Security dealers need a bullet-shaped indoor patrol robot to sell under their own names to malls, stations and offices. One guard cannot walk every corridor at night, and by day visitors want someone to ask. The robot drives set routes alone among people and records video all round, with one view that can be steered. It speaks, listens, shows information on a touch screen, flashes warning lamps, and reports smoke and flames. It must stop short of stairs. Each dealer adds its own livery, so the outside must be smooth and take paint. Dealers' technicians service it with ordinary hand tools.

It recharges unaided at the dealers' existing dock. This has two flat contact bars, one above the other, 47 mm apart and centred 281 mm above the floor. They give 70 A at 29 V and press with up to 100 N each.

The maker builds special machinery. It can run only simple two-part moulds for pieces up to 400 mm, and two fitters build each robot.

| Target | Value |
|---|---|
| Yearly volume | 120 |
| Turning circle over everything | 700 mm at most |
| Height | 1,800 mm at most |
| Mass | 120 kg at most |
| Height of the steered view | 1,400 mm at least |
| Patrol speed | 1 m/s |
| Running time on a charge | 8 h |
| Ramps | 1 in 12 |
| Door sills | 8 mm |
| Stop from full speed, level floor | within 500 mm |
| Push on the body that stops it while creeping | 200 N at most |
| Emergency stop | ISO 13850; survives a 250 N blow |
| Open service door | bears 100 N |
| Room temperature | 0 to 35 °C |

# The design

## What the route asks

I budget 100 kg, or 981 N. A 1 in 12 ramp takes 82 N, a start at 0.5 m/s² takes 50 N and rolling about 20 N. That is 152 N, or 7.6 N m on each of two 200 mm wheels. I estimate a mean draw of 190 W, so eight hours need 1,520 Wh.

## Turning in 700 mm without tipping

| Question | Chosen | Rejected, and why |
|---|---|---|
| Wheels | Driven axle in the middle, a castor 175 mm ahead and one behind | Axle 150 mm further back with one castor: the nose sweeps 275 + 150 = 425 mm, an 850 mm circle |
| Springing | Both drives on one rocker | Rigid axle: at a ramp's foot the tyres hang 7 mm clear. Separately sprung wheels: the tall body can roll |
| Touch sensing | The whole shell floats | A strip at the skirt never feels a table edge |
| Shell | Two formed halves | Moulding: the shell is over 1.4 m tall, the limit is 400 mm |
| Charging contacts | On the frame, behind a window | On the shell: 2 × 100 N from the dock would trip the bumper |

Weight goes low. The base plate is 15.88 mm steel, about 23 kg, and the 17 kg battery stands on it. Four aluminium posts carry two shelves and a deck.

## Keeping the tyres on the floor

The rocker pivots 110 mm ahead of the axle. The load on the tyres has three sources:

- Rocker, drives and wheels, about 17.5 kg: 172 N.
- Two springs of 72 N, 160 mm from the pivot: 2 × 72 × 160/110 = 209 N.
- Two rubber pads of 70 N, 90 mm from it: 2 × 70 × 90/110 = 115 N.

Together that is 496 N, half the robot. The tyres can drop 11 mm and rise 4 mm. At a ramp's foot they drop 7 mm and keep about 300 N. The thrust pulls the rocker down and adds 152 × 100/110 = 138 N, so climbing needs a friction of about 0.35.

## Torque, axis by axis

| Axis | Needs | Has |
|---|---|---|
| Each wheel | 7.6 N m on a ramp | 10 N m rated |
| Each wheel, 8 mm sill, all weight on the tyres | 490 N × 39 mm = 19 N m | 25 N m peak |
| Camera pan | Bearing drag and a light head | 0.02 N m at 10 rpm × 2 = 0.04 N m, less losses |
| Camera tilt | 0.1 kg, 10 mm off axis: 0.01 N m | 0.03 N m |

A 30:1 gearbox turns 95.5 rpm at the wheel into 2,865 rpm at a 200 W motor. A drive of 8 N m would miss the ramp at 111 kg, the weight with a larger battery, where it takes 8.4 N m. The motor is thicker than its gearbox, 70 mm, rather than longer, as only 16 mm lie between the two drives. Its 1 N m spring brake holds 30 N m at the wheel. The gearbox carries no weight: two 6204 bearings take the axle, and the dished hub brings the tyre's middle within 1 mm of the outer one. At 30 N m the gearbox key presses with 4,290 N on 15 × 2.5 mm of the axle, or 114 MPa, so the axle is C45.

## A shell that feels a push

The shell floats on four rails and eight rubber mounts of 5 N/mm in shear. A switch on each rail has its plunger in a 30° dish, so 1.7 mm sideways lifts it 1 mm and opens the stop circuit. With all mounts sheared that takes 8 × 5 × 1.7 = 68 N; near one end, about half. The robot creeps at 0.05 m/s, where it has 0.13 J, and one level of mounts takes 0.6 J in its 8 mm of float.

It moves on 2.5 mm before the drives let go, and about 0.4 mm while the brakes bite. A rigid obstacle then feels 8 × 5 × (1.7 + 2.5 + 0.4) = 184 N. Mounts of 10 N/mm and a creep of 0.1 m/s would make that at least 8 × 10 × (1.7 + 5) = 536 N.

At 1 m/s a lidar with a protective field of 0.5 m has to stop it. Two sensors look at the floor about 600 mm ahead of the front castor, for stairs. In reverse, and turning on the spot, it creeps.

## Drawing the bullet from sheet

The seam runs down the sides, so each 5 mm ABS half draws off its tool in one direction. The screen recess and lidar slot are too deep to form with it and become mouldings with flush rims. A separate rear cover on eleven screws opens the back.

| Pieces | Material and process | What that asks |
|---|---|---|
| Shells, rear cover, ledge | ABS, vacuum-formed, routed | No undercut; windows cut afterwards |
| Bezel, lidar pocket, gill panels, grilles | ABS, injection moulded | 3 mm wall, draft, one pull |
| Electrode holder | PC-ABS V0, injection moulded | The same; flame-retardant at 70 A |
| Lugs, mounts, ducts, hatch, hood, most head parts | PA12, printed | No tool; bearing seats milled |
| Lenses; dome | Acrylic; polycarbonate, formed | Open shapes |
| Base plate, rocker, hangers, blocks, brackets, tray | Mild steel, laser-cut, some bent | Flat outlines, tapped holes |
| Shelves, deck | Aluminium 5052, laser-cut, bent | One thickness |
| Posts | Aluminium profile, sawn | Cross holes set shelf heights |
| Axles; housings; hubs and pan spindle | C45; free-cutting steel; aluminium 6061, turned | Round forms, keyways |
| Electrodes, terminal bushes | Brass, milled and turned | Metal-to-metal clamping |
| Tyres | Natural rubber, moulded | Bonded to the hubs |

Bought parts are gearmotors, castors, battery, computer, lidar, cameras, screen, switchgear, mounts and fasteners.

## Seeing over a crowd

A zoom camera pans and tilts at 1,567 mm under a smoked dome. Small geared steppers drive it through printed gears, and a Hall switch on each axis resets the count. The hood leaves 38° open to each side, ahead and astern. Four fixed cameras cover front, rear and sides.

## Current and leads

A 25.6 V, 60 Ah battery holds 1,536 Wh. Its leads and the dock's are 16 mm² and stay low. A contactor and an ideal diode keep the electrodes dead off the dock. The 12 V power rises through grommets on the left, most signals on the right. The bumper switches, lidar and stop button act through a safety relay on the drive contactor and the drive's safe torque off.

## Building and opening it

1. Bolt castors and the equipped rocker under the base plate; fit the lower mounts and rails.
2. Add battery, dock contacts, the tower of shelves, wheels and deck.
3. Slide on the equipped front shell with the camera head, then the rear shell.
4. Plug in the rear cover and screw it on.

A locked hatch gives isolator, brake release and reset. The rear cover gives fuses and the battery plug. To change the battery, take off the rear shell, which has no leads, the dock brackets and the rear tie rods. Hex keys, spanners and a cross-head screwdriver do all this.

## Check against the brief

| Target | Verdict |
|---|---|
| 120 a year | Moulds met: the largest moulding is about 370 mm wide, 400 allowed, and no mould needs slides. Whether two fitters keep up with ten robots a month must be worked out from a timed first build |
| Turning circle | Met as drawn: 594 mm. With the skids and wider skirt named below it is about 2 × (325 + 8 + 5) = 676 mm: to be measured, as only 12 mm are left all round |
| Height; mass | Height met: 1,600 of 1,800 mm. Mass met as drawn: 105 kg, 5 kg over my budget, and 111 kg with the larger battery. The other changes may add 9 kg, which makes 120 kg, the limit itself: to be weighed. Aluminium castor blocks would save 3 kg |
| Steered view | Met: 1,567 mm, 1,400 asked |
| Speed | Met: 1 m/s, ahead only; down a ramp it is held to 0.8 m/s (see below) |
| Running time | Missed in service: 1,536/190 = 8.1 h to empty, 6.9 h if it docks at 15 %. It needs 190 × 8/0.85 = 1,788 Wh, and more with the changes below: an 80 Ah battery, about 6 kg heavier, carries 2,048 × 0.85/8 = 218 W. Its 175 mm case grows by about 175 × 20/60 = 58 mm astern, so tray, tie rods and leads must change. The changed robot's mean draw is to be measured |
| Ramps | Torque met: 8.0 of 10 N m at 105 kg, which leaves 40 N for more rolling drag than I guess. It isn't shown at 120 kg, where 9.1 N m leaves 18 N: the drag must be measured. The top edge is to be tested: the tyres can rise only 4 of the 7 mm there, so a castor lifts |
| Sills | To be tested: 20 of 25 N m at 105 kg. At 120 kg the gearmotors have under a tenth to spare: 589 N × 39 mm = 23 of 25 N m peak, and 9.1 of 10 N m rated for ramps. If they fall short, stronger ones are needed. The rocker springs must be stiffened to keep half the final weight on the tyres |
| Stop | Met at a friction of 0.46, as braking with 161 N takes 146 N off the tyres (0.49 at 105 kg): 50 mm in 50 ms of delay, then 310 mm, of 500 mm allowed |
| Stairs | Met ahead on a level floor: seen 600 mm before the castor, stopped in 360 mm. Reversing to an edge is to be tested |
| Push | Met on the shell for a steady push: 68 N at most opens the switches, 200 N allowed. A rigid obstacle feels 184 N, but 202 N if the mounts are a tenth stiffer, so the creep must fall to 0.04 m/s: 8 × 5 × (1.7 + 2 + 0.3) = 160 N. Met for a steady push inside the charging pocket, which stands on the frame: in reverse the drive limits each wheel to 9 N m, so 2 × 9/0.1 = 180 N stalls it. A rigid obstacle in the pocket can feel more for a moment, which is to be gauged. The electrodes match the dock's bars, 47 mm apart and centred 281 mm up, but these can press back with 200 N, so whether 180 N seats them is to be tested. The dealers must say what force 70 A needs; if more, the drive must push harder once the control board reads the dock's voltage. The robot cannot back over a sill, so they must also say whether any dock stands behind one |
| Emergency stop | Colour met: the collar behind the red head is yellow, as ISO 13850 asks, and no livery may cover it. Twist-release, two channels; their performance level, at least c, must be worked out; 250 N on its 3 mm printed seat is to be tested |
| Service door | 100 N × 135 mm on two 20 × 8 mm necks: 32 MPa. Pressed at a corner, one neck can take it all: 63 MPa, above the 48 or so of printed PA12. The necks must be 12 mm thick, for 28 MPa, and then tested |
| 0 °C | Open: cold lithium iron phosphate cells may not take the dock's 70 A. The battery's maker must give the limit; a lower one calls for a heater |
| 35 °C | To be tested: at a third of the fan's free flow, 190 W warms the air 13 K |
| Video all round | To be tested: the fixed cameras' fields must meet |
| Speech, screen, lamps, alarms | Drawn: speakers, microphones, touch monitor, lamps, air and flame sensors; their reach is to be tested |
| Livery | The formed ABS is smooth and takes paint; printed outer pieces must be smoothed first |

Weak spots, of which I accept only the last:

- A steady diagonal push at screen height overturns it at about 981 × 113/1,230 = 90 N, with the centre of mass estimated 390 mm high. A wheel unloads earlier. Low skids must stand 230 mm out each way at the corners, under a wider skirt. They need 10 mm of clearance for sills, so the centre of mass moves 390 × 10/85 = 46 mm before they bear: 981 × (230 − 46)/1,230 = 147 N.
- The lidar sees one level. Ahead, only the depth camera measures distance at table height, and it is outside the stop circuit. At 1 m/s the robot has 50 J, far beyond the mounts. A safety-rated 3D camera on the safety relay must replace the depth camera. It is much taller than the present 26 mm bar, so groove and window must grow with it.
- Going down a 1 in 12 ramp it needs about 0.7 m to stop from 1 m/s, so the computer slows it to just below 0.8 m/s before each ramp down on its route, and a tilt switch on the power shelf makes the safety relay stop it if it is faster before it is level again. The switch trips at 1.5° nose down, as a start at 0.5 m/s² hides 2.9° of the ramp's 4.8°. Braking at more than 9.81 × sin 1.5° = 0.26 m/s² trips it on a level floor too, so the drive slows at 0.2 m/s² down to 0.8 m/s. Only for an obstacle does it brake harder, and the relay may then stop it outright. A sill tips the robot by atan(8/350) = 1.3° and jolts it, so false stops of this kind are to be tested there. At the ramp's foot the tyres carry only about 300 N and skid under hard braking, so the safe speed there is to be tested; if it is lower, the relay must hold that one. The relay has ten inputs, as eight would leave none for this switch and the 3D camera.
- The shell squeezes its soft lower mounts 1.2 mm, and 1 mm more opens a switch, so false stops on sills are to be tested.
- Gear backlash of 0.4 mm is about 1° at the camera, so presets are approached from one side.

The skids and the wider skirt, the 3D camera, the larger battery, the stiffer rocker springs, the thicker hatch necks and the slower creep are not in the model that follows yet. Next:

1. Push-test the stance, test the stop button's seat with 250 N, and gauge every stop, squeeze and ramp descent. Release waits for these.
2. Weigh it with every change built in, then drive ramps and sills and measure its draw over a whole patrol. Release waits for this too.

design.py (build123d, millimetres) builds the pieces and their assembly, and ends with product, the parts list, where each made piece names the folder of its shop programs. Its other words: bodies: what moves as one, the first standing still; joins: how the copies of a body hold; joints: a tree, each at 0 in the pose drawn; stops: copies that meet at the end of a range; couples: gears, screws, belts and cables; rolls: how it runs on the floor; springs: their two ends; cables: drawn only; order: each copy with the way it comes from, and how far; show: about six seconds of the product at work; along: threaded on before the wire is fixed; bends: pressed aside as the other moves; yearly: how many are made in a year; spec: the ratings, loads, sizes and flows of such a product; drives: what moves each axis; tools: tool points with their payload; unit: two parts of one bought reducer or screw. Part 1 of 4:

FILE: design.py
"""Bullet-shaped indoor patrol robot: two driven wheels, two castors, a pan-tilt camera in its nose. It faces -y."""

import functools
import math

from build123d import *


# ---------------------------------------------------------------- Skin
HEIGHT = 1600
OGIVE = [(40, 263), (400, 276), (700, 285), (920, 289), (1130, 276), (1300, 229), (1430, 162), (1531, 88), (1560, 62)]  # height, half width
BELLY_X, BELLY_Y = 289, 275  # half width and half length; every section is this oval
FAIRING = [(40, 292, 158, 205), (270, 295, 143, 197), (465, 297, 115, 172), (565, 296, 91, 146), (640, 291, 68, 115), (720, 272, 40, 50)]  # height, outer face, half axes
WALL = 5  # formed ABS
SEAM = 0.6  # between the halves, along the sides
GAP = 0.4  # round a fitting in its window
BOND = 0.15  # glue line
FLANGE, LAP = 3, 10  # bonding flange of a fitting: thickness and width
BEHIND = WALL + BOND  # depth of whatever is bonded behind the wall
DRAFT = 0.6  # of the moulded fittings
CORNER, ROOT_R = FLANGE / 2, FLANGE / 4  # their inside corners; those at flanges and ribs clear the shell's edge and leave no lump
REACH = 400  # further out than any face of the skin
SKIRT_Z, NOSE_Z = 95, 1531
NOTCH = [(240, SKIRT_Z - 1), (86, 114), (52, 149)]  # the skirt rises to an arch over each castor
NOTCH_R = 25
GROOVE_Y, GROOVE_Z, GROOVE_H = 250, 810, 36  # floor of the depth camera's groove
GROOVE_UP, GROOVE_DOWN = 36, 42  # slopes of its two faces
GROOVE_ROOT, GROOVE_LIP = 12, 18  # its blends
DEPTH_W, DEPTH_H, DEPTH_D = 218, 26, 40  # the black bar in the groove: a depth camera between two flame sensors
FLAME_W, FLAME_GAP, FLAME_WINDOW, FLAME_SCREWS = 26, 0.5, 16, (14, 30)  # a flame sensor, the seam beside it, its quartz window, and its screws behind its face
FLAME_X = (DEPTH_W - FLAME_W) / 2
DEPTH_Z, DEPTH_MOUNT, DEPTH_SCREWS = GROOVE_Z - DEPTH_H / 2, (110, 44, 258), (80, 0, (0, -226))  # its underside; width, depth and front edge of its shelf
SCREEN_Z, SCREEN_Y, SCREEN_W, SCREEN_H = 1222, 170, 224, 126  # 10.1 inch display
RECESS_Z, RECESS_W, RECESS_H, RECESS_R = 1229, 284, 152, 24
RECESS_FLOOR = (252, 142, 10)  # width, height, corner
RECESS_SLOPE = 16  # depth over which the recess narrows to its floor
BROW_Z, BROW_Y, BROW_SLOPE = 1332, 182, 38  # the facet over the screen: crown, foot, lean
SCREEN_SPAN, SLOT_SPAN, SPEAKER_SPAN = (163, 260), (191, 261), (282, 298)  # how far out the deepest and the highest point of each window lie
RIM = 4  # screen recess and lidar slot are too deep to form with the shell, so each is a moulding with this flush rim
MONITOR = (244, 146, 24)
MONITOR_BOSSES, MONITOR_SEAT, MONITOR_EAR = (266, 64), 2.5, 1.5  # its ears: screws, depth behind its face, thickness
SLOT_Z, SLOT_H, SLOT_TOP, SLOT_BOTTOM, SLOT_R = 293, 68, 348, 332, 12  # lidar slot
SLOT_Y = 170  # its back wall
LIDAR_Y, LIDAR_PITCH = 212, 40
PROBE_X, PROBE_D = 120, 16  # single ultrasonic sensors
# Two drop sensors look out under the slot's roof. They meet the floor 600 ahead of the front castor and 60 outside each tyre; from 1 m/s the robot stops in 360
DROP_X, DROP_Z, DROP_WEDGE = 60, 323, 14  # their seats, and how far these lie behind the wall
DROP_DIP, DROP_TOE = 27, 20  # degrees below level, and outward
DROP_MODULE, DROP_SCREWS, DROP_WINDOW, DROP_TAP, DROP_SPACER = (26, 16, 11), 36, (26, 14), 10, (3.2, 6, 10)
EYE_Z, EYE_D, EYE_PITCH, EYE_HOLE = 1038, 68, 30, 22  # round camera inserts and their two windows
EYE_SEAT, EYE_SCREWS = 259, 62
LAMP_Z, LAMP_H, LAMP_R = 1038, 36, 12
LAMP_FRONT_X, LAMP_REAR_Y = 122, 140  # where each lamp begins and ends
LAMP_TURN = (232, 205)  # its window is cut from the front as far as this x, and from the side as far as this y
LENS_T, LENS_LAP, LENS_AIM, LENS_CHORD = 3, 8, 19, 175  # a lens looks LENS_AIM ahead of the side
GILLS = [(1150, 110, 52), (1262, 96, 40), (1357, 80, 36)]  # height, length, opening; the lowest holds a side camera
GILL_R, LOUVRE, LOUVRE_PITCH = 12, 4, 9
SIDE_EYE_SEAT = 254
INLET_X, INLET_Z, INLET = 182, 1246, (76, 46)  # duct behind the middle gill: inner end, floor, passage
SPEAKER_Z, SPEAKER_D = 465, 130
SPEAKER_SEAT, SPEAKER_PITCH = 274, 81.5
GRILLE_HOLE, GRILLE_PITCH = 5, 11
MIC_Z, MIC_STEP, MIC_TURN, MIC_HOLE = 1376, 11, 4.2, 4  # lowest ring, between rings, degrees between holes
MIC_RINGS = (15, 15, 13, 11, 9, 5)
ARRAY, ARRAY_Z, ARRAY_DEPTH, ARRAY_SCREWS, ARRAY_FOOT = (100, 24, 8), 1403, 23, 80, (40, 18)  # microphone array; how far up the wall its mount is bonded, and how wide
COVER_Y, COVER_Z, COVER_LEAN = 204, 434, 1.45  # the rear cover is the slice of the bullet behind a plane that leans forward from this line
COVER_GAP, COVER_R = 1, 6
COVER_SCREWS = [(0, 1366), (129, 1265), (187, 1096), (191, 869), (176, 623), (159, 448)]
LEDGE_T, LEDGE_DROP, LEDGE_LAP, LEDGE_IN = 6, 25, 16, 32
VENT_Z, VENT_PITCH, VENT_HOLE = 1228, 9, 5.56
VENT_ROWS = (9, 11, 11, 13, 13, 15, 15, 15, 13, 13, 11, 11, 9)
FAN, FAN_T, FAN_PITCH, FAN_BORE, GUARD_T = 120, 25, 105, 116, 1.6  # 120 mm fan
DUCT_MOUTH, DUCT_DEPTH = 142, 32
STOP_Z, STOP_COLLAR, STOP_HEAD, STOP_HOLE = 914, 82, 58, 22.3  # the hole is that of 22 mm panel switches
STOP_WELL, STOP_SEAT, STOP_RIM, STOP_CROWN = 70, 261, 12, 3  # latched, the head's rim still stands 9 out of the collar, where fingers twist it free
SWITCH_KEY = (3.2, 24.1)  # IEC 60947-5-1: the notch that keeps a switch from turning, and the size over it
SONAR_Z, SONAR_W, SONAR_H, SONAR_PITCH = 812, 63, 38, 28
SONAR_SEAT, SONAR_SCREWS = 260, 54
HATCH_Z, HATCH_H, HATCH_TOP, HATCH_BOTTOM, HATCH_CROWN, HATCH_R = 516, 92, 158, 142, 10, 8
HINGE_Y, HINGE_Z, HINGE_X = 246, 482, 42  # hidden gooseneck hinge
NECK_R, NECK_T, NECK_W = 41, 8, 20  # they bear 100 N on the open hatch
HINGE_PIN, HINGE_PIN_L, HINGE_EYE, HINGE_LUG, HINGE_PLAY = 5, 30, 6.5, 10, 0.6
LOCK_Z, LOCK_Y, LOCK_GRIP, LOCK_PLAY = 600, 268, 16.2, 0.7  # 16 mm cam lock: its seat, from there to its cam, and from that to the strike
DOCK_Z, DOCK_H, DOCK_TOP, DOCK_BOTTOM, DOCK_R = 281, 96, 222, 190, 12  # electrode pocket
DOCK_Y, DOCK_FLOOR, DOCK_FRONT, DOCK_SEAT_W = 229, 214, 261, 170  # the electrodes' seat, the pocket's floor and mouth, and the seat's width
DOCK_BOSS, DOCK_BOSSES = (7, 10), (186, 40, (0, DOCK_Z - 3))  # behind the floor, for the screws of its two brackets
TERMINAL = (6.4, 10, 16, 3)  # brass bush behind each screw of an electrode: bore, barrel, flange and its thickness
WAVE = (10.2, 16, 0.2, 0.8)  # wave washer under that flange: bore, outside, thickness, and working height (1.23 free)
TERMINAL_L = FLANGE + WAVE[3]  # the barrel is longer than the thickest moulded wall
ELECTRODE = (174, 32, 15.88)
ELECTRODE_PITCH, ELECTRODE_SLOT, ELECTRODE_SCREWS, ELECTRODE_R = 47, (67, 18), 120, 6
CAP_T = 3
NOSE_GAP = 0.4  # seam between the shells and the nose cap
CAP_Z = NOSE_Z + NOSE_GAP
CAP_LIP, CLEAT_Z, CLEAT, CLEAT_SCREWS = 14, 1515, (60, 30), (20, 62)
DOME_R, DOME_T, DOME_Z, DOME_SKIRT, DOME_DRAFT = 43, 2, 1553, 6, 3
HOOD_R, HOOD_EDGE, HOOD_SCREWS = 85, 0.5, 136
TUNNEL = [(57, 0), (48, 9), (46, 21)]  # side of the hood's opening, from the cap up
COLLAR = [(55, 0), (47, 7), (45, 13), (45, 20)]  # stepped foot of the dome, from the cap up
PILOT = {2.9: 2.3, 3.5: 2.8}  # holes for thread-forming screws
ELECTRODE_TAP = 11

# ---------------------------------------------------------------- Running gear
TYRE_W, TRACK = 45, 390
WHEEL_R, TYRE_T, TYRE_R = 100, 12, 8  # radius, thickness and shoulder of a tyre
CASTOR_Y, CASTOR_R, CASTOR_W, CASTOR_FORK = 175, 75, 48, 75  # one swivel as far ahead of the axle as the other is behind it
CASTOR_GUARD, CASTOR_BOLT = (100, 66), (12, 90)  # thread guards and through bolt: diameter, length
CASTOR_H, CASTOR_TRAIL, CASTOR_PLATE, CASTOR_HOLES = 188, 30, (124, 90, 4), (100, 66)
GEAR_X, GEAR_SIDE, GEAR_HOLES, GEAR_PILOT, GEAR_SHAFT, RATIO = 156, 60, 49.5, 40, 14, 30  # face of a 60 mm planetary gearbox
GEAR_L, MOTOR_L, BRAKE_L, ENCODER_L = 55, 50, 28, 15
MOTOR_D = 70  # thicker than the gearbox, as there is no room for a longer motor
BRACKET_T, BRACKET_R, BRACKET_W, BRACKET_FOOT = 6.35, 8, 150, 82
BRACKET_NECK, BRACKET_EYE, BRACKET_CHIN = 40, 18, (42, 44)  # its arms begin this far below the bend; round a pivot; under the axle
BRACKET_SCREWS = (28, 96, (110, 0))
AXLE_BEARING, PAN_BEARING = (20, 47, 14, 28.6), (20, 32, 7, 23.8)  # 6204 and 6804-2Z: bore, outside, width, inner ring
SHOULDER, SPACER, STUB, AXLE_COLLAR = 11, 8, 25, 26  # along the axle from the gearbox's face
SECOND = SHOULDER + AXLE_BEARING[2] + SPACER
CLIP = SECOND + AXLE_BEARING[2]
HUB_FACE = CLIP + SPACER
SPIGOT_D, BARREL_D, BARREL_FLANGE = 52, 58, (82, 8)  # bearing housing
HUB_RIM, HUB_BOSS, HUB_L = 8, 40, 22
END_WASHER, END_TAP = 32, 18
KEYS = [(5, 20, 3, GEAR_SHAFT, -12), (6, 14, 3.5, AXLE_BEARING[0], HUB_FACE + 10)]  # DIN 6885: width, length, depth, shaft, station
HUB_KEYWAY = 12.8  # DIN 6885, from the axis
STEEL_T = 4.76
# Both castors are bolted to the base plate. The two drives hang between them on one rocker, a trailing arm, so the body cannot roll against the axle.
# The rocker's own weight, two springs and two rubber pads put half the robot's weight on the tyres; in a dip of 10 a good quarter stays on them
ROCKER_T, ROCKER_BEAM = 9.53, 292
PIVOT, PIVOT_D, PIVOT_PLAY = (-110, WHEEL_R), 10, 0.3  # ahead of the axle and level with it
SWING = [-5.7, 2]  # degrees: the tyres drop 11, to the heads of the guide screws, and rise 4, where the pads bear the whole robot
PAD, PAD_STUD, PAD_SQUEEZE, PAD_AT = 30, 20, 0.7, (60, -20)  # rubber buffers of 100 N/mm, squeezed this far on a level floor
SPRING_WIRE, SPRING_D, SPRING_COILS, SPRING_FREE, SPRING_L = 2, 26, 5, 60, PAD - PAD_SQUEEZE  # 2.4 N/mm, 72 N as fitted
GUIDE_L, GUIDE_AT, GUIDE_SLOT, GUIDE_SHIFT = 55, (45, 50), (25, 12), 1  # shoulder screws inside the springs, their slots in the rocker, and how far ahead these lie
HANGER_T, HANGER_EYE, HANGER_TOP, HANGER_KNEE, HANGER_TAP = 15.88, 15, (-185, -133), 175, 22
HANGER_X = GEAR_X - 1 - PIVOT_PLAY  # outer face; the flange of a bush lies between it and the bracket
HANGER_SCREWS = [(HANGER_X - HANGER_T / 2, y) for y in (-173, -145)]
BLOCK_T = 25.4  # over each castor

# ---------------------------------------------------------------- Frame
BASE_T, BASE_R, BASE_SHIFT = 15.88, 263, 20
BASE_Z = CASTOR_H + BLOCK_T
FLOOR = BASE_Z + BASE_T
ROCKER_Z = BASE_Z - SPRING_L - ROCKER_T  # its underside
FRAME_X, EARS = 215, (500, 140)  # half width of base plate and deck, and the ears on which the shell stands
CLIFF_PROBE, REAR_DROP = (183, -141), (118, 192)  # these look straight down, ahead of the tyres and beside the rear castor
BATTERY, BATTERY_Y, POLES = (330, 175, 215), -30, (60, -10)  # 25.6 V, 60 Ah, and where its leads pass the shelf
BATTERY_PLUG, PLUG_Z, HANDLE, HANDLE_AT = (46, 21, 40), 160, (80, 25, 10), (95, 170)  # on the side that faces astern
TRAY_T, TRAY_R, TRAY_H, TRAY_EAR = 1.9, 2, 30, 30
RODS, ROD_L, CLAMP_W = (290, 190, (0, BATTERY_Y)), 250, 25
POST, POSTS, POST_TAP, POST_CORE = 30, (370, 190), 24, 6.8  # 30 mm profile with 8 mm slots
POST_SLOT = [(4.1, 15), (4.1, 12.9), (8.25, 12.9), (8.25, 10), (4.3, 6)]
SHEET_T, SHEET_R, SHELF_LIP, SHELF_SCREW, CLINCH_HOLE = 3.04, 4, 34, 22, 8.7
POWER_Z, COMPUTER_Z, DECK_Z = 500, 795, 960  # upper faces
SHELF_X, SHELF_Y, SHELF_BACK = (POSTS[0] - POST) / 2, 150, 172
PANEL_Y, PANEL_W, PANEL_H, SWITCH_H = 185, 140, 112, 70  # service panel behind the hatch
SWITCH_X = (-42, 8, 46)  # isolator, brake release, reset
DECK_CORNERS, DECK_Y, DECK_LIP = [(FRAME_X, 140), (165, 165)], 175, 300
# The whole shell is the bumper. It floats on four rails, each on two rubber mounts of 5 N/mm in shear, and after 8 mm it meets the base plate and the deck.
# Each rail has a switch whose plunger stands in a dish on the frame: when any rail moves 1.7 mm in any direction (35 to 70 N), the stop circuit opens
RAIL, RAIL_X, RAIL_LEAD, MOUNT, MOUNT_Y, FLOAT = (22, 220), 238, (5, 12), 20, 45, 8
MOUNT_SAG = 1.2  # the lower mounts carry the shell and are squeezed by it, half at each end, so the lower switches are set this much higher in their rails
MOUNT_Z = (FLOOR - MOUNT_SAG / 2, DECK_Z)
RAIL_Z = [FLOOR + MOUNT - MOUNT_SAG, DECK_Z + MOUNT]  # undersides
BUMP_D, BUMP_L, BUMP_FACE, BUMP_BALL = 12, 35, 10, 3  # the switch's barrel, its height over the plate, and its plunger's radius
TARGET_FLATS, TARGET_H, TARGET_STUD, TARGET_RELIEF = 22.225, 6, 12, (4.6, 2)
DISH_D, DISH_SLOPE = 10, 30  # the contacts open when the plunger has risen 1; at 2.4 it runs out on the flat
DISH_DEPTH = DISH_D / 2 * math.tan(math.radians(DISH_SLOPE))
# The electrodes stand on the frame, behind a window of the shell, so the dock does not push on the bumper
DOCK_RIM = WALL + FLOAT + 1  # depth of their holder's rim
DOCK_BACK = DOCK_FLOOR - FLANGE - DOCK_BOSS[1]
DOCK_BRACKET, DOCK_BEND, DOCK_FEET = (40, 68, 82), 6, (33, 57)  # width, foot and height; bend radius; screws ahead of its back
LUG_Y, LUG_W, LUG_H, LUG_FOOT, LUG_PAD = 95, 32, 45, 16, 64
LUG_HOLE, LUG_RISE = 9, 3  # for the shells' scatter: the lower screws float in wide holes, and the upper rails this far up and down in their lugs
LUG_INSERT = (8, 10, 14, 1.2)  # heat-set, M6: its hole, length, and the flange on which the rail bears
RISER, MOTOR_WAY, CHARGE_WAY = (128, 100), (96, -136), (25, 110)  # cable ways
WIDE_GROMMET, SMALL_GROMMET, BASE_GROMMET = (40, 32, SHEET_T), (20, 13, SHEET_T), (25, 19, BASE_T)  # hole, bore, panel

# ---------------------------------------------------------------- Electrics
BUFFER_H = 15
UNITS = {  # place, size, screws, sockets
    "Motor drive": (Pos(-80, -95, POWER_Z), (170, 100, 40), (140, 80), 14),
    "Converter": (Pos(80, -95, POWER_Z), (130, 100, 40), (110, 80), 7),
    "Fuse block": (Pos(0, 10, POWER_Z) * Rot(0, 0, 90), (100, 50, 30), (80, 0), 4),
    "Main fuse": (Pos(-60, 70, POWER_Z) * Rot(0, 0, 90), (80, 36, 25), (60, 0), 0),
    "Charge fuse": (Pos(-115, 148, POWER_Z), (80, 36, 25), (60, 0), 0),
    "Coil fuse": (Pos(93, -9, POWER_Z) * Rot(0, 0, 90), (64, 30, 30), (48, 0), 5),
    "Tilt switch": (Pos(135, 148, POWER_Z), (40, 30, 20), (28, 0), 1),
    "Safety relay": (Pos(137, 15, POWER_Z) * Rot(0, 0, 90), (114, 45, 80), (94, 0), 15),
    "Charge contactor": (Pos(75, 50, POWER_Z), (70, 46, 55), (56, 0), 2),
    "Charge diode": (Pos(80, 108, POWER_Z) * Rot(0, 0, 90), (64, 40, 25), (48, 0), 0),
    "Drive contactor": (Pos(-125, 10, POWER_Z) * Rot(0, 0, 90), (70, 46, 55), (56, 0), 2),
    "Computer": (Pos(-58, -45, COMPUTER_Z), (180, 190, 62), (150, 160), 10),
    "Sensor hub": (Pos(95, -128, COMPUTER_Z), (100, 36, 20), (80, 0), 7),
    "Hard disk": (Pos(92, -30, COMPUTER_Z + BUFFER_H), (102, 147, 26), (80, 120), 1),
    "Network switch": (Pos(0, 100, DECK_Z), (130, 60, 28), (110, 0), 8),
    "Router": (Pos(130, -20, DECK_Z) * Rot(0, 0, 90), (100, 70, 28), (80, 0), 2),
    "Amplifier": (Pos(-130, -20, DECK_Z) * Rot(0, 0, -90), (100, 70, 35), (80, 0), 4),
    "Air sensor": (Pos(-INLET_X - 25, 0, INLET_Z) * Rot(0, 0, -90), (50, 40, 22), (36, 0), 1),
}
STUDS = {"Fuse block": 80, "Main fuse": 48, "Charge fuse": 48, "Charge contactor": 26, "Charge diode": 40, "Drive contactor": 26}  # between the two M6 studs
SOCKET, SOCKET_PITCH, UNIT_TAP = (10, 8, 6), 12, 7
STUD_H, STUD_CAP = 12, (16, 17, 10)  # a stud, and its insulating cap: diameter, height, mouth
BOARD_T, BOARD, BOARD_HOLES, BOARD_Y, BOARD_LIFT = 1.6, (170, 90), (160, 80), -95, 10  # control board
BOARD_PROPS = [(6, -16), (6, 16)]  # two more posts, which bear the push of its middle plugs
HEADERS = {  # its sockets
    "supply": (50, 36), "left lamp": (33, 36), "right lamp": (16, 36), "fan": (-1, 36), "dock": (-18, 36), "computer": (-35, 36), "drive": (-52, 36), "battery": (-68, 36),
    "pan": (47, -36), "tilt": (22, -36), "sonar": (-3, -36), "probes": (-25, -36), "air": (-47, -36), "pan home": (66, -36), "tilt home": (-66, -36),
}
LAMP_ARC, LAMP_BAND, LAMP_SPAN, LAMP_HOLES, LAMP_LIFT, LAMP_PLUG = 212, 28, 44, (-25, 0, 25), 70, 10  # lamp board: radius, width, angles
PROBE_L, MODULE, EAR_T = 24, (44, 26, 22), 2
LIDAR_D, LIDAR_H, LIDAR_FOOT = 42, 64, (65, 50, 6)
LIDAR_LEAD = (LIDAR_D / 2 - LIDAR_Y, SLOT_Z - SLOT_H / 2 + 9)  # where its leads leave

# ---------------------------------------------------------------- Pan-tilt head
PAN_Z, TILT_Z, PAN_PLATE, PAN_BOSS = 1470, 1567, (100, 3), 17
PAN_RANGE, TILT_RANGE = [-175, 175], [-15, 60]  # the camera sees through the hood's two openings, 38 degrees to each side and 58 up
PILLARS, CAP_BORE, SEAT_GLUE = (74, 74), 79, 0.03
PAN_FLOAT = 0.4  # the lower bearing finds its own depth before its glue sets
MODULUS, PINION_TEETH, PAN_TEETH, TILT_TEETH, BACKLASH = 1, 24, 48, 40, 0.4  # the centres may close by 0.55
PAN_GAP, TILT_GAP = MODULUS * (PINION_TEETH + PAN_TEETH) / 2, MODULUS * (PINION_TEETH + TILT_TEETH) / 2
PINION_W, PINION_HUB, FLATS_AT = 4.3, (7.4, 1.7), 4  # the hub seats where the shaft's flats begin
CAN_D, CAN_H, CAN_OFFSET, CAN_EARS, CAN_EAR_T, CAN_COVER, CAN_BOSS = 28, 19, 8, 35, 0.8, 17, (9, 1.5)  # 28 mm geared stepper
SPINDLE_BORE = 16.5  # passes an RJ45 and a five-pole JST XH plug
SPINDLE_FLANGE, SPINDLE_SPIGOT, SPINDLE_SCREWS = (34, 4, 8), 20, 27  # flange: diameter, from, to
YOKE_R, YOKE_BASE, YOKE_WALL, STOP_FINGER = 25, (11, 14), 8, (27.5, 33)
CHEEK_X, CHEEK_T, CHEEK_R = 19, 4, 8
CAMERA, CAMERA_SCREWS, CAMERA_LEAD, CRADLE_X, CRADLE_FLOOR = (26, 36), 16, (11, 10), (13.4, 17.5), 2.5
TRUNNION, TILT_BORE = (4, 5.96, 9.6), 6  # bore, outside, length, and its bush
HOME, MAGNET, PAN_HOME, TILT_HOME = (4, 8), (3, 2), 20, 12  # Hall switches, their magnets, and how far off each axis they lie


# ---------------------------------------------------------------- Shared forms
UP = (Align.CENTER, Align.CENTER, Align.MIN)
DOWN = (Align.CENTER, Align.CENTER, Align.MAX)
FRONT, SIDE = Plane.XZ, Plane.YZ  # windows are drawn on these; their normals are -y and +x
ROUND = Rot(0, 0, 180)  # from front to rear, and from one side to the other


def both(points):
    """The points and their mirror images across x = 0."""
    return [(side * p[0], *p[1:]) for p in points for side in ((1, -1) if p[0] else (1,))]


def grid(along, across, at=(0, 0)):
    """The corners of a rectangle."""
    return [(at[0] + i * along / 2, at[1] + k * across / 2) for i in (-1, 1) for k in (-1, 1)]


def polar(radius, degrees):
    return (radius * math.cos(math.radians(degrees)), radius * math.sin(math.radians(degrees)))


def facing(point, way, across=None):
    """A place at the point whose z axis looks that way."""
    return Plane(point, across or ((0, 1, 0) if abs(way[0]) > 0.9 else (1, 0, 0)), way).location


def screws_down(spots, z):
    """Places for screws that go down from a face at this height."""
    return [Pos(*tuple(spot)[:2], z) for spot in spots]


def screws_up(spots, z):
    return [place * Rot(180, 0, 0) for place in screws_down(spots, z)]


def turned(profile):
    """A solid of revolution about z, from its (radius, height) corners."""
    with BuildPart() as part:
        with BuildSketch(Plane.XZ):
            Polygon(*profile, align=None)
        revolve(axis=Axis.Z)
    return part.part


def oval(z, across, along, middle=0):
    """A level oval section, by its half axes."""
    points = [Vector(middle - across * x, along * y, z) for x, y in (polar(1, 7.5 + 15 * k) for k in range(24))]
    return Wire([Edge.make_spline(points, periodic=True, parameters=list(range(25)))])


@functools.cache
def hull(inset=0):
    """The bullet, this far inside its outer face."""
    line = Edge.make_spline([Vector(r, z) for z, r in OGIVE])
    rows = [line @ (k / 14) + (line % (k / 14)).rotate(Axis.Z, 90) * inset for k in range(15)]
    return Solid.make_loft([oval(row.Y, row.X, row.X * (BELLY_Y - inset) / (BELLY_X - inset)) for row in rows])


@functools.cache
def fairing(inset=0):
    """The swelling over the wheel on the +x side."""
    return Solid.make_loft([oval(z, across - inset, along - inset, outer - across) for z, outer, across, along in FAIRING])


def groove(inset=0):
    """What the depth camera's groove takes out of the front, this much deeper."""
    corners = []
    for side, slope in ((-1, GROOVE_DOWN), (1, GROOVE_UP)):
        z = GROOVE_Z + side * (GROOVE_H / 2 + inset * math.tan(math.radians(slope / 2)))
        run, fall = polar(80, slope)
        corners += [(inset - GROOVE_Y - fall, z + side * run), (inset - GROOVE_Y, z)][::-side]
    with BuildPart() as cut:
        with BuildSketch(SIDE) as section:
            Polygon(*corners, align=None)
            fillet(section.vertices().group_by(Axis.X)[-1], GROOVE_ROOT + inset)
        extrude(amount=REACH, both=True)
    return cut.part


@functools.cache
def skin(inset=0, grooved=False):
    """Bullet and fairings as one; the front has the depth camera's groove."""
    with BuildPart() as body:
        add(hull(inset))
        if grooved:
            add(groove(inset), mode=Mode.SUBTRACT)
            fillet([edge for edge in body.edges() if edge.geom_type == GeomType.BSPLINE and abs(edge.center().Z - GROOVE_Z) < 2 * GROOVE_H and edge.center().Y < -200], GROOVE_LIP - inset)
        add([fairing(inset), fairing(inset).mirror(Plane.YZ)])
    return body.part


def on_skin(start, way, body=None):
    """Where a line from inside meets the body's face: z points out of it, and x lies level."""
    point, normal = max((body or hull()).find_intersection_points(Axis(start, way)), key=lambda hit: hit[0].dot(Vector(way)))
    return Plane(point, Vector(0, 0, 1).cross(normal), normal).location


def on_back(x, z):
    return on_skin((x, 0, z), (0, 1, 0))


def grown(outline, by):
    with BuildSketch() as larger:
        add(outline)
        offset(amount=by)
    return larger.sketch


def prism(outline, plane=FRONT, way=1, start=100):
    """An outline carried out through the skin, from this far off the middle of the body."""
    return Solid.extrude((plane.offset(way * start) * outline).face(), plane.z_dir * way * REACH)


def layer(outline, outer, inner, plane=FRONT, way=1):
    """The part of the bullet between two depths, inside an outline."""
    with BuildPart() as sheet:
        add(prism(outline, plane, way))
        add(hull(outer), mode=Mode.INTERSECT)
        add(hull(inner), mode=Mode.SUBTRACT)
    return sheet.part


def fitting(window, keep, plane=FRONT, way=1, lap=LAP, body=hull):
    """A plug that lies flush in a window, with a flange that is bonded behind the wall. Of what lies deeper, keep stays."""
    with BuildPart() as plug:
        add(prism(grown(window, -GAP), plane, way) & body(0))
        add(prism(grown(window, lap), plane, way) & body(BEHIND))
        add(body(BEHIND + FLANGE) - keep, mode=Mode.SUBTRACT)
    return plug.part


def tapered(outline, start, end, plane=FRONT, draft=DRAFT):
    """An outline carried from one distance off the middle of the body to another; it narrows by the draft."""
    with BuildPart() as solid:
        with BuildSketch(plane.offset(start)):
            add(outline)
        with BuildSketch(plane.offset(end)):
            add(grown(outline, -abs(end - start) * math.tan(math.radians(draft))))
        loft(ruled=True)
    return solid.part


def round_ended(outline, start, end, radius, draft=DRAFT):
    """A tapered solid whose narrow end has a round edge."""
    with BuildPart() as solid:
        add(tapered(outline, start, end, draft=draft))
        fillet(solid.faces().filter_by(FRONT).sort_by(SortBy.AREA)[0].edges(), radius)
    return solid.part


def roots(part):
    """The edges round whatever rises from the middle of a face."""
    return [edge for face in part.faces() for loop in face.inner_wires() for edge in loop.edges()]


def moulded_fitting(window, span, keep, plane=FRONT, lap=LAP, body=hull):
    """A fitting with draft and one wall throughout, rounded on both sides of its flange. Of what lies deeper, keep stays."""
    root, crown = span
    with BuildPart() as plug:
        add(tapered(grown(window, -GAP), root, crown + 1, plane) & body(0))
        add(tapered(grown(window, lap), crown, root - 30, plane) & body(BEHIND))
        fillet(roots(plug), ROOT_R)
        add(body(BEHIND + FLANGE) - keep, mode=Mode.SUBTRACT)
        fillet(Wire.combine(roots(plug)).sort_by(SortBy.LENGTH)[0].edges(), ROOT_R)
    return plug.part


def cored(window, span, plane=FRONT, body=hull, wall=FLANGE):
    """What is taken out of a plug from behind, to leave this wall."""
    return tapered(grown(window, -GAP - wall), span[0] - WALL, span[1], plane) & body(wall)


# ---------------------------------------------------------------- Outlines of windows
def oblong(width, height, radius, at):
    with BuildSketch() as outline:
        with Locations(at):
            if 2 * radius < height:
                RectangleRounded(width, height, radius)
            elif width > height:
                SlotOverall(width, height)
            else:
                Circle(radius)
    return outline.sketch


def disc(diameter, z):
    return oblong(diameter, diameter, diameter / 2, (0, z))


def switch_hole(x, z):
    with BuildSketch() as outline:
        with Locations((x, z)):
            Circle(STOP_HOLE / 2)
            Rectangle(SWITCH_KEY[0], SWITCH_KEY[1] - STOP_HOLE / 2, align=(Align.CENTER, Align.MIN))
    return outline.sketch


def shield(top, bottom, low, high, radius, crown=0):
    """Four sides that narrow downward, with round corners; the top may be crowned."""
    with BuildSketch() as outline:
        with BuildLine():
            Polyline((-top / 2, high), (-bottom / 2, low), (bottom / 2, low), (top / 2, high))
            if crown:
                ThreePointArc((top / 2, high), (0, high + crown), (-top / 2, high))
            else:
                Line((top / 2, high), (-top / 2, high))
        make_face()
        fillet(outline.vertices(), radius)
    return outline.sketch


def screen_window():
    shoulder = RECESS_Z + RECESS_H / 2
    return shield(RECESS_W + 2 * RIM, RECESS_W + 2 * RIM, RECESS_Z - RECESS_H / 2 - RIM, shoulder, RECESS_R + RIM, BROW_Z + RIM - shoulder)


def lidar_window():
    return grown(shield(SLOT_TOP, SLOT_BOTTOM, SLOT_Z - SLOT_H / 2, SLOT_Z + SLOT_H / 2, SLOT_R), RIM)


def depth_window():
    return oblong(DEPTH_W + 2, DEPTH_H + 2, 5, (0, GROOVE_Z))


def dock_window():
    return shield(DOCK_TOP, DOCK_BOTTOM, DOCK_Z - DOCK_H / 2, DOCK_Z + DOCK_H / 2, DOCK_R)


def hatch_window():
    return shield(HATCH_TOP, HATCH_BOTTOM, HATCH_Z, HATCH_Z + HATCH_H, HATCH_R, HATCH_CROWN)


def sonar_window():
    return oblong(SONAR_W, SONAR_H, SONAR_H / 2, (0, SONAR_Z))


COVER = Pos(0, COVER_Y, COVER_Z) * Rot(COVER_LEAN, 0, 0)  # the cover's trim plane is y = 0 of this place


@functools.cache
def cover_window(by=COVER_GAP):
    """The arch of the rear cover seen from behind, this much larger."""
    plane = Plane(COVER)
    top = on_skin(plane.origin, plane.z_dir).position
    rise = plane.to_local_coords(top).Z
    rim = [on_skin(plane.from_local_coords((0, 0, rise * math.cos(k * math.pi / 24) - 60 * (k == 12))), (1, 0, 0)).position for k in range(12, 0, -1)]
    arch = Edge.make_spline([Vector(p.X, p.Z) for p in rim + [top]] + [Vector(-p.X, p.Z) for p in rim[::-1]])
    with BuildSketch() as outline:
        with BuildLine():
            side = [arch @ t + (arch % t).rotate(Axis.Z, -90) * by for t in ((1 + math.copysign(abs(k / 16) ** 1.5, k)) / 2 for k in range(-16, 17))]
            Spline(side)
            Line(side[-1], side[0])
        make_face()
        with Locations((0, COVER_Z - by)):
            Rectangle(2 * REACH, HEIGHT, align=(Align.CENTER, Align.MIN), mode=Mode.INTERSECT)
        fillet(outline.vertices().group_by(Axis.Y)[0], COVER_R)
    return outline.sketch


def on_cover(point):
    """A point of the robot, in the cover's own coordinates."""
    return Plane(COVER).to_local_coords(Vector(point))


def squared(outline):
    """An outline of the robot's back, moved to where it lies in the cover's own coordinates."""
    z = outline.bounding_box().center().Y
    return Pos(0, on_cover(on_back(0, z).position - Vector(0, WALL / 2, 0)).Z - z) * outline


def skirt_notch():
    foot = [(NOTCH[0][0], SKIRT_Z - 30)]
    with BuildSketch() as outline:
        Polygon(*foot, *NOTCH, *[(-x, z) for x, z in (foot + NOTCH)[::-1]], align=None)
        fillet([v for v in outline.vertices() if v.Y > SKIRT_Z], NOTCH_R)
    return outline.sketch


def front_windows():
    """What is cut through the front shell from ahead."""
    lamps = [oblong(LAMP_TURN[0] - LAMP_FRONT_X, LAMP_H, LAMP_R, at) for at in both([((LAMP_TURN[0] + LAMP_FRONT_X) / 2, LAMP_Z)])]
    return {"skirt": [skirt_notch()], "lidar slot": [lidar_window()], "depth camera": [depth_window()], "camera insert": [disc(EYE_D, EYE_Z)], "lamps": lamps, "screen": [screen_window()]}


def rear_windows():
    """What is cut through the rear shell from behind."""
    return {"skirt": [skirt_notch()], "electrode pocket": [dock_window()], "cover opening": [cover_window()]}


def side_windows():
    """What is cut from each side, across the seam."""
    lamp = oblong(LAMP_TURN[1] + LAMP_REAR_Y, LAMP_H, LAMP_R, ((LAMP_REAR_Y - LAMP_TURN[1]) / 2, LAMP_Z))
    return {"speaker": [disc(SPEAKER_D, SPEAKER_Z)], "lamp": [lamp], "gills": [oblong(length, high, GILL_R, (0, z)) for z, length, high in GILLS]}


def cover_windows():
    corner = on_skin(COVER.position, (1, 0, 0)).position.X
    corners = [Pos(side * (corner + 1.5), -1.5) * Rot(0, 0, side * 45) * oblong(36, 10, 5, (0, 0)) for side in (1, -1)]
    windows = {"hatch": hatch_window(), "ultrasonic unit": sonar_window(), "stop button": disc(STOP_COLLAR, STOP_Z), "camera insert": disc(EYE_D, EYE_Z)}
    return {**{name: [squared(outline)] for name, outline in windows.items()}, "corners": corners}


def microphone_holes():
    return [on_skin((0, 0, MIC_Z + ring * MIC_STEP), (*polar(1, (k - (count - 1) / 2) * MIC_TURN - 90), 0)) for ring, count in enumerate(MIC_RINGS) for k in range(count)]


def vent_holes():
    middle = on_cover(on_back(0, VENT_Z).position).Z
    return [((k - (count - 1) / 2) * VENT_PITCH, middle + (row - (len(VENT_ROWS) - 1) / 2) * VENT_PITCH) for row, count in enumerate(VENT_ROWS) for k in range(count)]


@functools.cache
def cover_screws():
    return [on_back(x, z) for x, z in both(COVER_SCREWS)]


# ---------------------------------------------------------------- Shells and covers
def half_shell(way, windows):
    """Vacuum-formed over a raised tool and routed. way: 1 the front, -1 the rear."""
    with BuildPart() as shell:
        add(prism(oblong(2 * REACH, NOSE_Z - SKIRT_Z, 1, (0, (NOSE_Z + SKIRT_Z) / 2)), way=way, start=SEAM / 2))
        add(skin(0, way > 0), mode=Mode.INTERSECT)
        add(skin(WALL, way > 0), mode=Mode.SUBTRACT)
        add([prism(outline, FRONT, way) for group in windows.values() for outline in group], mode=Mode.SUBTRACT)
        add([prism(outline, SIDE, side, start=150) for group in side_windows().values() for outline in group for side in (1, -1)], mode=Mode.SUBTRACT)
    return shell.part


def make_front_shell():
    with BuildPart() as shell:
        add(half_shell(1, front_windows()))
        with Locations(*microphone_holes()):
            Cylinder(MIC_HOLE / 2, 3 * WALL, mode=Mode.SUBTRACT)
    return shell.part


def make_rear_shell():
    with BuildPart() as shell:
        add(half_shell(-1, rear_windows()))
    return shell.part


def back_of(inset):
    """The bullet in the cover's own coordinates."""
    return hull(inset).moved(COVER.inverse())


def back_slice(outer, inner, drop=0, lap=0):
    """A formed skin, trimmed flat this far in front of the cover's plane and this far below its foot."""
    with BuildPart() as sheet:
        with Locations((0, -drop, -lap)):
            Box(2 * REACH, REACH, HEIGHT, align=(Align.CENTER, Align.MIN, Align.MIN))
        add(back_of(outer), mode=Mode.INTERSECT)
        add(back_of(inner), mode=Mode.SUBTRACT)
    return sheet.part


def make_rear_cover():
    with BuildPart() as cover:
        add(back_slice(0, WALL))
        add([prism(outline, way=-1, start=-WALL) for group in cover_windows().values() for outline in group], mode=Mode.SUBTRACT)
        with BuildSketch(FRONT):
            with Locations(*vent_holes()):
                Circle(VENT_HOLE / 2)
        extrude(amount=-REACH, mode=Mode.SUBTRACT)
        with Locations(*[COVER.inverse() * place for place in cover_screws()]):
            add(turned([(0, 1), (5.7, 1), (2.25, -2.45), (2.25, -2 * WALL), (0, -2 * WALL)]), mode=Mode.SUBTRACT)  # ISO 10642 M4
    return cover.part


def ledge_window():
    return Pos(0, -COVER_Z) * cover_window(-LEDGE_IN)


def make_cover_ledge():
    """The ring behind the rear shell's opening on which the cover is screwed"""
    with BuildPart() as ledge:
        add(back_slice(BEHIND, BEHIND + LEDGE_T, LEDGE_DROP, LEDGE_LAP))
        add(prism(ledge_window(), way=-1, start=-2 * LEDGE_DROP), mode=Mode.SUBTRACT)
        with Locations(*[COVER.inverse() * place for place in cover_screws()]):
            Cylinder(2.5, 30, mode=Mode.SUBTRACT)  # M4 heat-set inserts
    return ledge.part


def pilot_holes(places, screw, depth, drafted=False):
    """Holes for thread-forming screws; each place has its z against the screw's way."""
    with BuildPart() as holes:
        with Locations(*places):
            if drafted:
                Cone(PILOT[screw] / 2 + 0.05 - depth * math.tan(math.radians(DRAFT)), PILOT[screw] / 2 + 0.05, depth, align=DOWN)
            else:
                Cylinder(PILOT[screw] / 2, depth, align=DOWN)
    return holes.part


def monitor_screws(lift=0):
    return [facing((x, FLANGE + MONITOR_SEAT + lift - SCREEN_Y, z), (0, 1, 0)) for x, z in grid(*MONITOR_BOSSES, (0, SCREEN_Z))]


def bosses(places, d, length):
    """Moulded posts, from their ends into the wall that carries them."""
    with BuildPart() as posts:
        with Locations(*places):
            Cone(d / 2 + length * math.tan(math.radians(2 * DRAFT)), d / 2, length, align=DOWN)
    return posts.part


def screen_recess(by=0):
    """The hollow before the screen, with the facet over it, this much larger."""
    mouth, lip_y, top = oblong(RECESS_W + 2 * by, RECESS_H + 2 * by, RECESS_R + by, (0, RECESS_Z)), SCREEN_Y + RECESS_SLOPE - 0.4 * by, RECESS_Z + RECESS_H / 2 - 2
    (run, lean), (drop, back) = polar(50, BROW_SLOPE), polar(4, BROW_SLOPE)  # the facet runs on down into the recess's roof
    foot = BROW_Y - by / math.cos(math.radians(BROW_SLOPE))
    with BuildPart() as brow:
        with BuildSketch(SIDE):
            Polygon((back - foot, top - drop), (-foot - lean, top + run), (-foot - 2 * lean, top - drop), align=None)
        extrude(amount=RECESS_W / 2, both=True)
        add(tapered(oblong(RECESS_W - 2 * (RECESS_R - by), RECESS_H, 1, (0, top)), SCREEN_SPAN[1], SCREEN_Y), mode=Mode.INTERSECT)
    with BuildPart() as recess:
        with BuildSketch(FRONT.offset(SCREEN_Y - by)):
            add(oblong(RECESS_FLOOR[0] + 0.8 * by, RECESS_FLOOR[1] + 2 * by, RECESS_FLOOR[2] + by, (0, SCREEN_Z + 3)))
        with BuildSketch(FRONT.offset(lip_y)):
            add(grown(mouth, (lip_y - SCREEN_SPAN[1]) * math.tan(math.radians(DRAFT))))
        with BuildSketch(FRONT.offset(SCREEN_SPAN[1])):
            add(mouth)
        loft(ruled=True)
        fillet(recess.faces().sort_by(Axis.Y)[-1].edges(), CORNER + by)
        add(brow.part)
    return recess.part


def brow_core():
    """The round-bottomed channel behind the bezel's arch, between its rim and the recess"""
    with BuildPart() as core:
        add(cored(screen_window(), SCREEN_SPAN, wall=FLANGE + ROOT_R))
        add(screen_recess(FLANGE + ROOT_R + 0.2), mode=Mode.SUBTRACT)
        add(hull(BEHIND + 2 * FLANGE), mode=Mode.SUBTRACT)
        offset(amount=ROOT_R)
    return core.part


def make_screen_bezel():
    with BuildPart() as bezel:
        add(moulded_fitting(screen_window(), SCREEN_SPAN, screen_recess(FLANGE)))
        add(brow_core(), mode=Mode.SUBTRACT)
        add(bosses(monitor_screws(), 6.5, MONITOR_SEAT + 10))
        add(screen_recess(), mode=Mode.SUBTRACT)
        add(prism(oblong(SCREEN_W, SCREEN_H, 1, (0, SCREEN_Z))), mode=Mode.SUBTRACT)
        add(pilot_holes(monitor_screws(), 3.5, MONITOR_SEAT + 6, True), mode=Mode.SUBTRACT)
    return bezel.part


LIDAR_SEAT = Pos(0, -SLOT_SPAN[1], SLOT_Z - SLOT_H / 2) * Rot(DRAFT, 0, 0) * Pos(0, SLOT_SPAN[1] - LIDAR_Y)  # on the slot's floor


def lidar_screws():
    return [LIDAR_SEAT * place for place in screws_up(grid(LIDAR_PITCH, LIDAR_PITCH), -FLANGE)]


def pocket_probes():
    return [facing((x, -SLOT_Y, z), (0, -1, 0)) for x, z in both([(PROBE_X, SLOT_Z)])]


FRONT_DROPS = [Pos(side * DROP_X, FLANGE + DROP_WEDGE - SLOT_Y, DROP_Z) * Rot(0, 0, side * DROP_TOE) * Rot(90 + DROP_DIP, 0, 0) for side in (1, -1)]


def drop_windows():
    """Where the two beams pass the slot's back wall."""
    spots = [FRONT.offset(SLOT_Y - FLANGE / 2).intersect(Axis(place)) for place in FRONT_DROPS]
    return [(spot.X, spot.Z) for spot in spots]


def lidar_slot(by=0):
    return round_ended(grown(lidar_window(), by - RIM), SLOT_SPAN[1], SLOT_Y - by, CORNER + by)


def lidar_moulding():
    with BuildPart() as pocket:
        add(moulded_fitting(lidar_window(), SLOT_SPAN, lidar_slot(FLANGE), lap=8))
        add(lidar_slot(), mode=Mode.SUBTRACT)
        with Locations(*pocket_probes()):
            Cylinder(PROBE_D / 2 + 0.1, 4 * FLANGE, mode=Mode.SUBTRACT)
        with Locations(facing((0, -SLOT_Y, LIDAR_LEAD[1]), (0, 1, 0))):
            Cylinder(6, 4 * FLANGE, mode=Mode.SUBTRACT)  # the lidar's leads
        add([prism(oblong(*DROP_WINDOW, 4, spot)) for spot in drop_windows()], mode=Mode.SUBTRACT)
    return pocket.part


def make_lidar_pocket():
    with BuildPart() as pocket:
        add(lidar_moulding())
        with Locations(*lidar_screws()):
            Cylinder(1.7, 4 * FLANGE, mode=Mode.SUBTRACT)
    return pocket.part


def pair(place, pitch, lift=0):
    """Two places beside the given one, their z turned to the inside."""
    return [place * Pos(x, 0, -lift) * Rot(180, 0, 0) for x in (-pitch / 2, pitch / 2)]


def make_drop_mount():
    """Two wedges on a strap, bonded behind the slot's back wall. Each aims a drop sensor down and outward"""
    wall, (x, z) = FRONT.offset(SLOT_Y - FLANGE - BOND), drop_windows()[0]
    with BuildPart() as mount:
        with BuildSketch(wall):
            with Locations((0, z)):
                Rectangle(2 * x - DROP_SCREWS, DROP_WINDOW[1])
        extrude(amount=-FLANGE)
        for place in FRONT_DROPS:
            with BuildSketch(Plane(place)):
                RectangleRounded(DROP_SCREWS + 10, DROP_MODULE[1] + 2, 2)
                RectangleRounded(DROP_WINDOW[0] - 2, DROP_WINDOW[1] - 3, 4, mode=Mode.SUBTRACT)
            extrude(amount=3 * DROP_WEDGE)
            add(pilot_holes(pair(place, DROP_SCREWS), 2.9, 3 * DROP_WEDGE), mode=Mode.SUBTRACT)
        split(bisect_by=wall, keep=Keep.BOTTOM)
    return mount.part


FLAME_TAPS = both([(FLAME_X, y - GROOVE_Y) for y in FLAME_SCREWS])


def make_depth_mount():
    """The shelf of the depth camera and the flame sensors, bonded behind the lower face of their groove"""
    width, depth, front = DEPTH_MOUNT
    with BuildPart() as mount:
        with Locations((0, -front, DEPTH_Z)):
            Box(width, depth, DEPTH_H, align=(Align.CENTER, Align.MIN, Align.MAX))
        add(groove(BEHIND), mode=Mode.SUBTRACT)
        add(Pos(0, -front, DEPTH_Z - FLANGE) * Box(width, 2 * depth, DEPTH_H, align=DOWN, mode=Mode.PRIVATE) - groove(BEHIND + FLANGE), mode=Mode.SUBTRACT)
        with Locations((0, depth - front, DEPTH_Z)):
            Box(DEPTH_W, depth - front + GROOVE_Y - WALL - 2, FLANGE, align=(Align.CENTER, Align.MAX, Align.MAX))
        extrude(holes([(4.5, [*set(grid(*DEPTH_SCREWS)), *FLAME_TAPS])]), amount=DEPTH_Z, mode=Mode.SUBTRACT)
    return mount.part


def array_place():
    """The back of the microphone array: z looks at the holes, and y up the wall."""
    return on_skin((0, 0, ARRAY_Z), (0, -1, 0)) * Pos(0, 0, -ARRAY_DEPTH)


def make_array_mount():
    """Bonded above the microphone holes, it reaches down behind them"""
    seat, (rise, foot), half = Plane(array_place()), ARRAY_FOOT, ARRAY[1] / 2
    with BuildPart() as mount:
        with Locations(seat.location * Pos(0, rise)):
            Box(ARRAY[0], foot, ARRAY_DEPTH, align=(Align.CENTER, Align.MIN, Align.MIN))
            web = Box(ARRAY[0], FLANGE, ARRAY_DEPTH, align=(Align.CENTER, Align.MIN, Align.MIN), mode=Mode.PRIVATE)
        add(hull(BEHIND + FLANGE) - web, mode=Mode.SUBTRACT)
        add(hull(BEHIND), mode=Mode.INTERSECT)
        with BuildSketch(seat):
            with Locations((0, -half)):
                Rectangle(ARRAY[0], half + rise + FLANGE, align=(Align.CENTER, Align.MIN))
            add(holes([(4.5, both([(ARRAY_SCREWS / 2, 0)])), (14, [(0, 0)])]), mode=Mode.SUBTRACT)
        extrude(amount=-FLANGE)
    return mount.part

FRONT_EYE = facing((0, -EYE_SEAT, EYE_Z), (0, -1, 0))
SIDE_EYE = facing((SIDE_EYE_SEAT, 0, GILLS[0][0]), (1, 0, 0))
REAR_SONAR = facing((0, SONAR_SEAT, SONAR_Z), (0, 1, 0), (-1, 0, 0))


def make_camera_insert():
    with BuildPart() as insert:
        add(fitting(disc(EYE_D, EYE_Z), prism(oblong(EYE_SCREWS + 12, 30, 8, (0, EYE_Z)), start=EYE_SEAT)))
        with Locations(*pair(FRONT_EYE, EYE_PITCH)):
            Cylinder(EYE_HOLE / 2, 60, mode=Mode.SUBTRACT)
        add(pilot_holes(pair(FRONT_EYE, EYE_SCREWS), 2.9, 8.5), mode=Mode.SUBTRACT)
    return insert.part


def make_sonar_mount():
    with BuildPart() as mount:
        add(fitting(sonar_window(), prism(oblong(SONAR_SCREWS + 12, 24, 8, (0, SONAR_Z)), way=-1, start=SONAR_SEAT), way=-1))
        with Locations(*pair(REAR_SONAR, SONAR_PITCH)):
            Cylinder(PROBE_D / 2 + 0.3, 60, mode=Mode.SUBTRACT)
        add(pilot_holes(pair(REAR_SONAR, SONAR_SCREWS), 2.9, 8.5), mode=Mode.SUBTRACT)
    return mount.part


def make_gill_panel():
    """Lies behind the three gills of one side and laps the seam: a camera below, air inlets above."""
    (low, long, opening), (high, short, slit) = GILLS[0], GILLS[-1]
    outline = shield(short + 3 * LAP, long + 3 * LAP, low - opening / 2 - LAP, high + slit / 2 + LAP, GILL_R)
    seats = bosses(pair(SIDE_EYE, EYE_SCREWS), 6, 16) + bosses(pair(SIDE_EYE, EYE_PITCH), EYE_HOLE + 4, 16)
    with BuildPart() as panel:
        add(tapered(outline, BELLY_X, 150, SIDE) & hull(BEHIND))
        add(hull(BEHIND + FLANGE) - seats, mode=Mode.SUBTRACT)
        for z, length, _ in GILLS[1:]:
            wall = on_skin((0, 0, z), (1, 0, 0)).position.X
            add([tapered(oblong(length - 2 * GILL_R, LOUVRE, LOUVRE / 2, (0, z + k * LOUVRE_PITCH)), wall - 20, wall + 5, SIDE) for k in (-1, 0, 1)], mode=Mode.SUBTRACT)
        add([tapered(oblong(EYE_HOLE, EYE_HOLE, EYE_HOLE / 2, spot), SIDE_EYE_SEAT, BELLY_X, SIDE) for spot in both([(EYE_PITCH / 2, low)])], mode=Mode.SUBTRACT)
        add(pilot_holes(pair(SIDE_EYE, EYE_SCREWS), 2.9, 9, True), mode=Mode.SUBTRACT)
    return panel.part


def make_inlet_duct():
    """Bonded to the right gill panel: the room's air that the fan draws through the middle gill passes over the air sensor on its floor"""
    passage, depth = oblong(*INLET, 3, (0, INLET_Z + INLET[1] / 2)), BEHIND + FLANGE + BOND
    with BuildPart() as duct:
        add(prism(grown(passage, LAP), SIDE, start=INLET_X) & hull(depth))
        add(hull(depth + FLANGE) - prism(grown(passage, FLANGE), SIDE), mode=Mode.SUBTRACT)
        add(prism(passage, SIDE), mode=Mode.SUBTRACT)
        with Locations(*[ROUND * Pos(spot) for spot in unit_holes(INLET_Z)]):
            Cylinder(2.25, 3 * FLANGE, mode=Mode.SUBTRACT)
    return duct.part


SPEAKER = facing((SPEAKER_SEAT, 0, SPEAKER_Z), (1, 0, 0))


def speaker_screws(lift=0):
    return [SPEAKER * Pos(x, y, -lift) * Rot(180, 0, 0) for x, y in grid(SPEAKER_PITCH, SPEAKER_PITCH)]


def grille_core(room):
    """A hollow behind the grille's face, with round corners at its floor"""
    with BuildPart() as core:
        add(room)
        fillet(core.faces().filter_by(GeomType.BSPLINE).edges(), ROOT_R)
    return core.part


def make_speaker_grille():
    window, cone = disc(SPEAKER_D, SPEAKER_Z), SPEAKER_D / 2 - 19
    collar = bosses([SPEAKER * Rot(180, 0, 0)], 2 * cone + 4.5, 30)
    with BuildPart() as grille:
        add(moulded_fitting(window, SPEAKER_SPAN, collar, SIDE, body=fairing))
        add(grille_core(cored(window, SPEAKER_SPAN, SIDE, fairing) - collar), mode=Mode.SUBTRACT)
        add(grille_core(tapered(disc(2 * cone, SPEAKER_Z), SPEAKER_SEAT, SPEAKER_SPAN[1], SIDE, 2 * DRAFT) & fairing(FLANGE)), mode=Mode.SUBTRACT)  # room for the cone
        add(bosses(speaker_screws(), 8, 30) & fairing(FLANGE / 2))
        with BuildSketch(SIDE):
            spots = [(GRILLE_PITCH * (i + k / 2), GRILLE_PITCH * k * math.sqrt(3) / 2) for i in range(-6, 7) for k in range(-5, 6)]
            with Locations(*[(y, SPEAKER_Z + z) for y, z in spots if math.hypot(y, z) < cone - GRILLE_HOLE / 2 - 1]):
                Circle(GRILLE_HOLE / 2)
        extrude(amount=REACH, mode=Mode.SUBTRACT)
        add(pilot_holes(speaker_screws(), 3.5, 17, True), mode=Mode.SUBTRACT)
    return grille.part


def lens_blank(inset):
    """The bullet as the +x lamp sees it, turned so that the lens looks along x."""
    return hull(inset).rotate(Axis.Z, LENS_AIM)


def lens_band(way):
    """Tinted acrylic, heat-formed to the inside of the wall and parted at the seam, so that each part is bonded to its own shell from end to end. way: 1 the front, -1 the rear."""
    seam = polar(on_skin((0, 0, LAMP_Z), (1, 0, 0), hull(BEHIND + LENS_T / 2)).position.X, LENS_AIM)[1]
    with BuildPart() as lens:
        with Locations((LENS_CHORD, seam - way * (REACH + SEAM) / 2, LAMP_Z)):
            Box(REACH, REACH, LAMP_H + 2 * LENS_LAP, align=(Align.MIN, Align.CENTER, Align.CENTER))
        add(lens_blank(BEHIND), mode=Mode.INTERSECT)
        add(lens_blank(BEHIND + LENS_T), mode=Mode.SUBTRACT)
    return lens.part


def make_left_lens():
    return lens_band(1)


def make_right_lens():
    return other_hand(lens_band(1))


def make_left_rear_lens():
    return lens_band(-1)


def make_right_rear_lens():
    return other_hand(lens_band(-1))


def make_stop_collar():
    with BuildPart() as collar:
        add(fitting(disc(STOP_COLLAR, STOP_Z), prism(disc(STOP_WELL + 2 * FLANGE, STOP_Z), way=-1, start=STOP_SEAT - FLANGE), way=-1))
        add(prism(disc(STOP_WELL, STOP_Z), way=-1, start=STOP_SEAT), mode=Mode.SUBTRACT)
        add(prism(switch_hole(0, STOP_Z), way=-1), mode=Mode.SUBTRACT)
    return collar.part


def fan_place():
    """The fan's outlet face, looking at the vent."""
    return on_back(0, VENT_Z) * Pos(0, 0, -DUCT_DEPTH)


def fan_screws(lift=0):
    return [fan_place() * Pos(x, y, -lift) * Rot(180, 0, 0) for x, y in grid(FAN_PITCH, FAN_PITCH)]


def make_fan_duct():
    """Carries the exhaust fan behind the vent"""
    seat = Plane(fan_place())
    with BuildPart() as duct:
        with BuildSketch(seat):
            RectangleRounded(FAN, FAN, 6)
        extrude(amount=FLANGE)
        with Locations(*fan_screws()):
            Cylinder(4.5, DUCT_DEPTH, align=DOWN)
        with Locations(seat):
            add(turned([(0, 0), (FAN_BORE / 2 + 2, 0), (DUCT_MOUTH / 2 + FLANGE, 12), (DUCT_MOUTH / 2 + LAP, 12), (DUCT_MOUTH / 2 + LAP, DUCT_DEPTH), (0, DUCT_DEPTH)]))
            add(turned([(0, 0), (FAN_BORE / 2, 0), (FAN_BORE / 2, FLANGE), (DUCT_MOUTH / 2, 14), (DUCT_MOUTH / 2, DUCT_DEPTH), (0, DUCT_DEPTH)]), mode=Mode.SUBTRACT)
        add(hull(BEHIND), mode=Mode.INTERSECT)
        add(pilot_holes(fan_screws(), 3.5, 14), mode=Mode.SUBTRACT)
    return duct.part


def electrode_places():
    return [facing((0, DOCK_Y, DOCK_Z + side * ELECTRODE_PITCH / 2), (0, 1, 0), (-1, 0, 0)) for side in (1, -1)]


def dock_recess(by=0):
    """The electrode pocket, this much larger. In it stand the platform on which the electrodes lie, and the two bosses that locate them."""
    slot = [size - 0.6 - 2 * by for size in ELECTRODE_SLOT]
    platform = oblong(DOCK_SEAT_W - 2 * by, ELECTRODE_PITCH + ELECTRODE[1] - 2 * by, ELECTRODE_R - by, (0, DOCK_Z))
    with BuildPart() as recess:
        add(round_ended(grown(dock_window(), by), DOCK_FRONT, DOCK_FLOOR - by, CORNER + by))
        add(round_ended(platform, DOCK_FLOOR - 1 - by, DOCK_Y - by, CORNER + FLANGE - by, 2 * DRAFT), mode=Mode.SUBTRACT)
        for place in electrode_places():
            add(round_ended(oblong(*slot, slot[1] / 2, (0, place.position.Z)), DOCK_Y - 1 - by, DOCK_Y + ELECTRODE[2] - 1 - by, CORNER, 2 * DRAFT), mode=Mode.SUBTRACT)
        fillet(roots(recess), CORNER + by)
    return recess.part
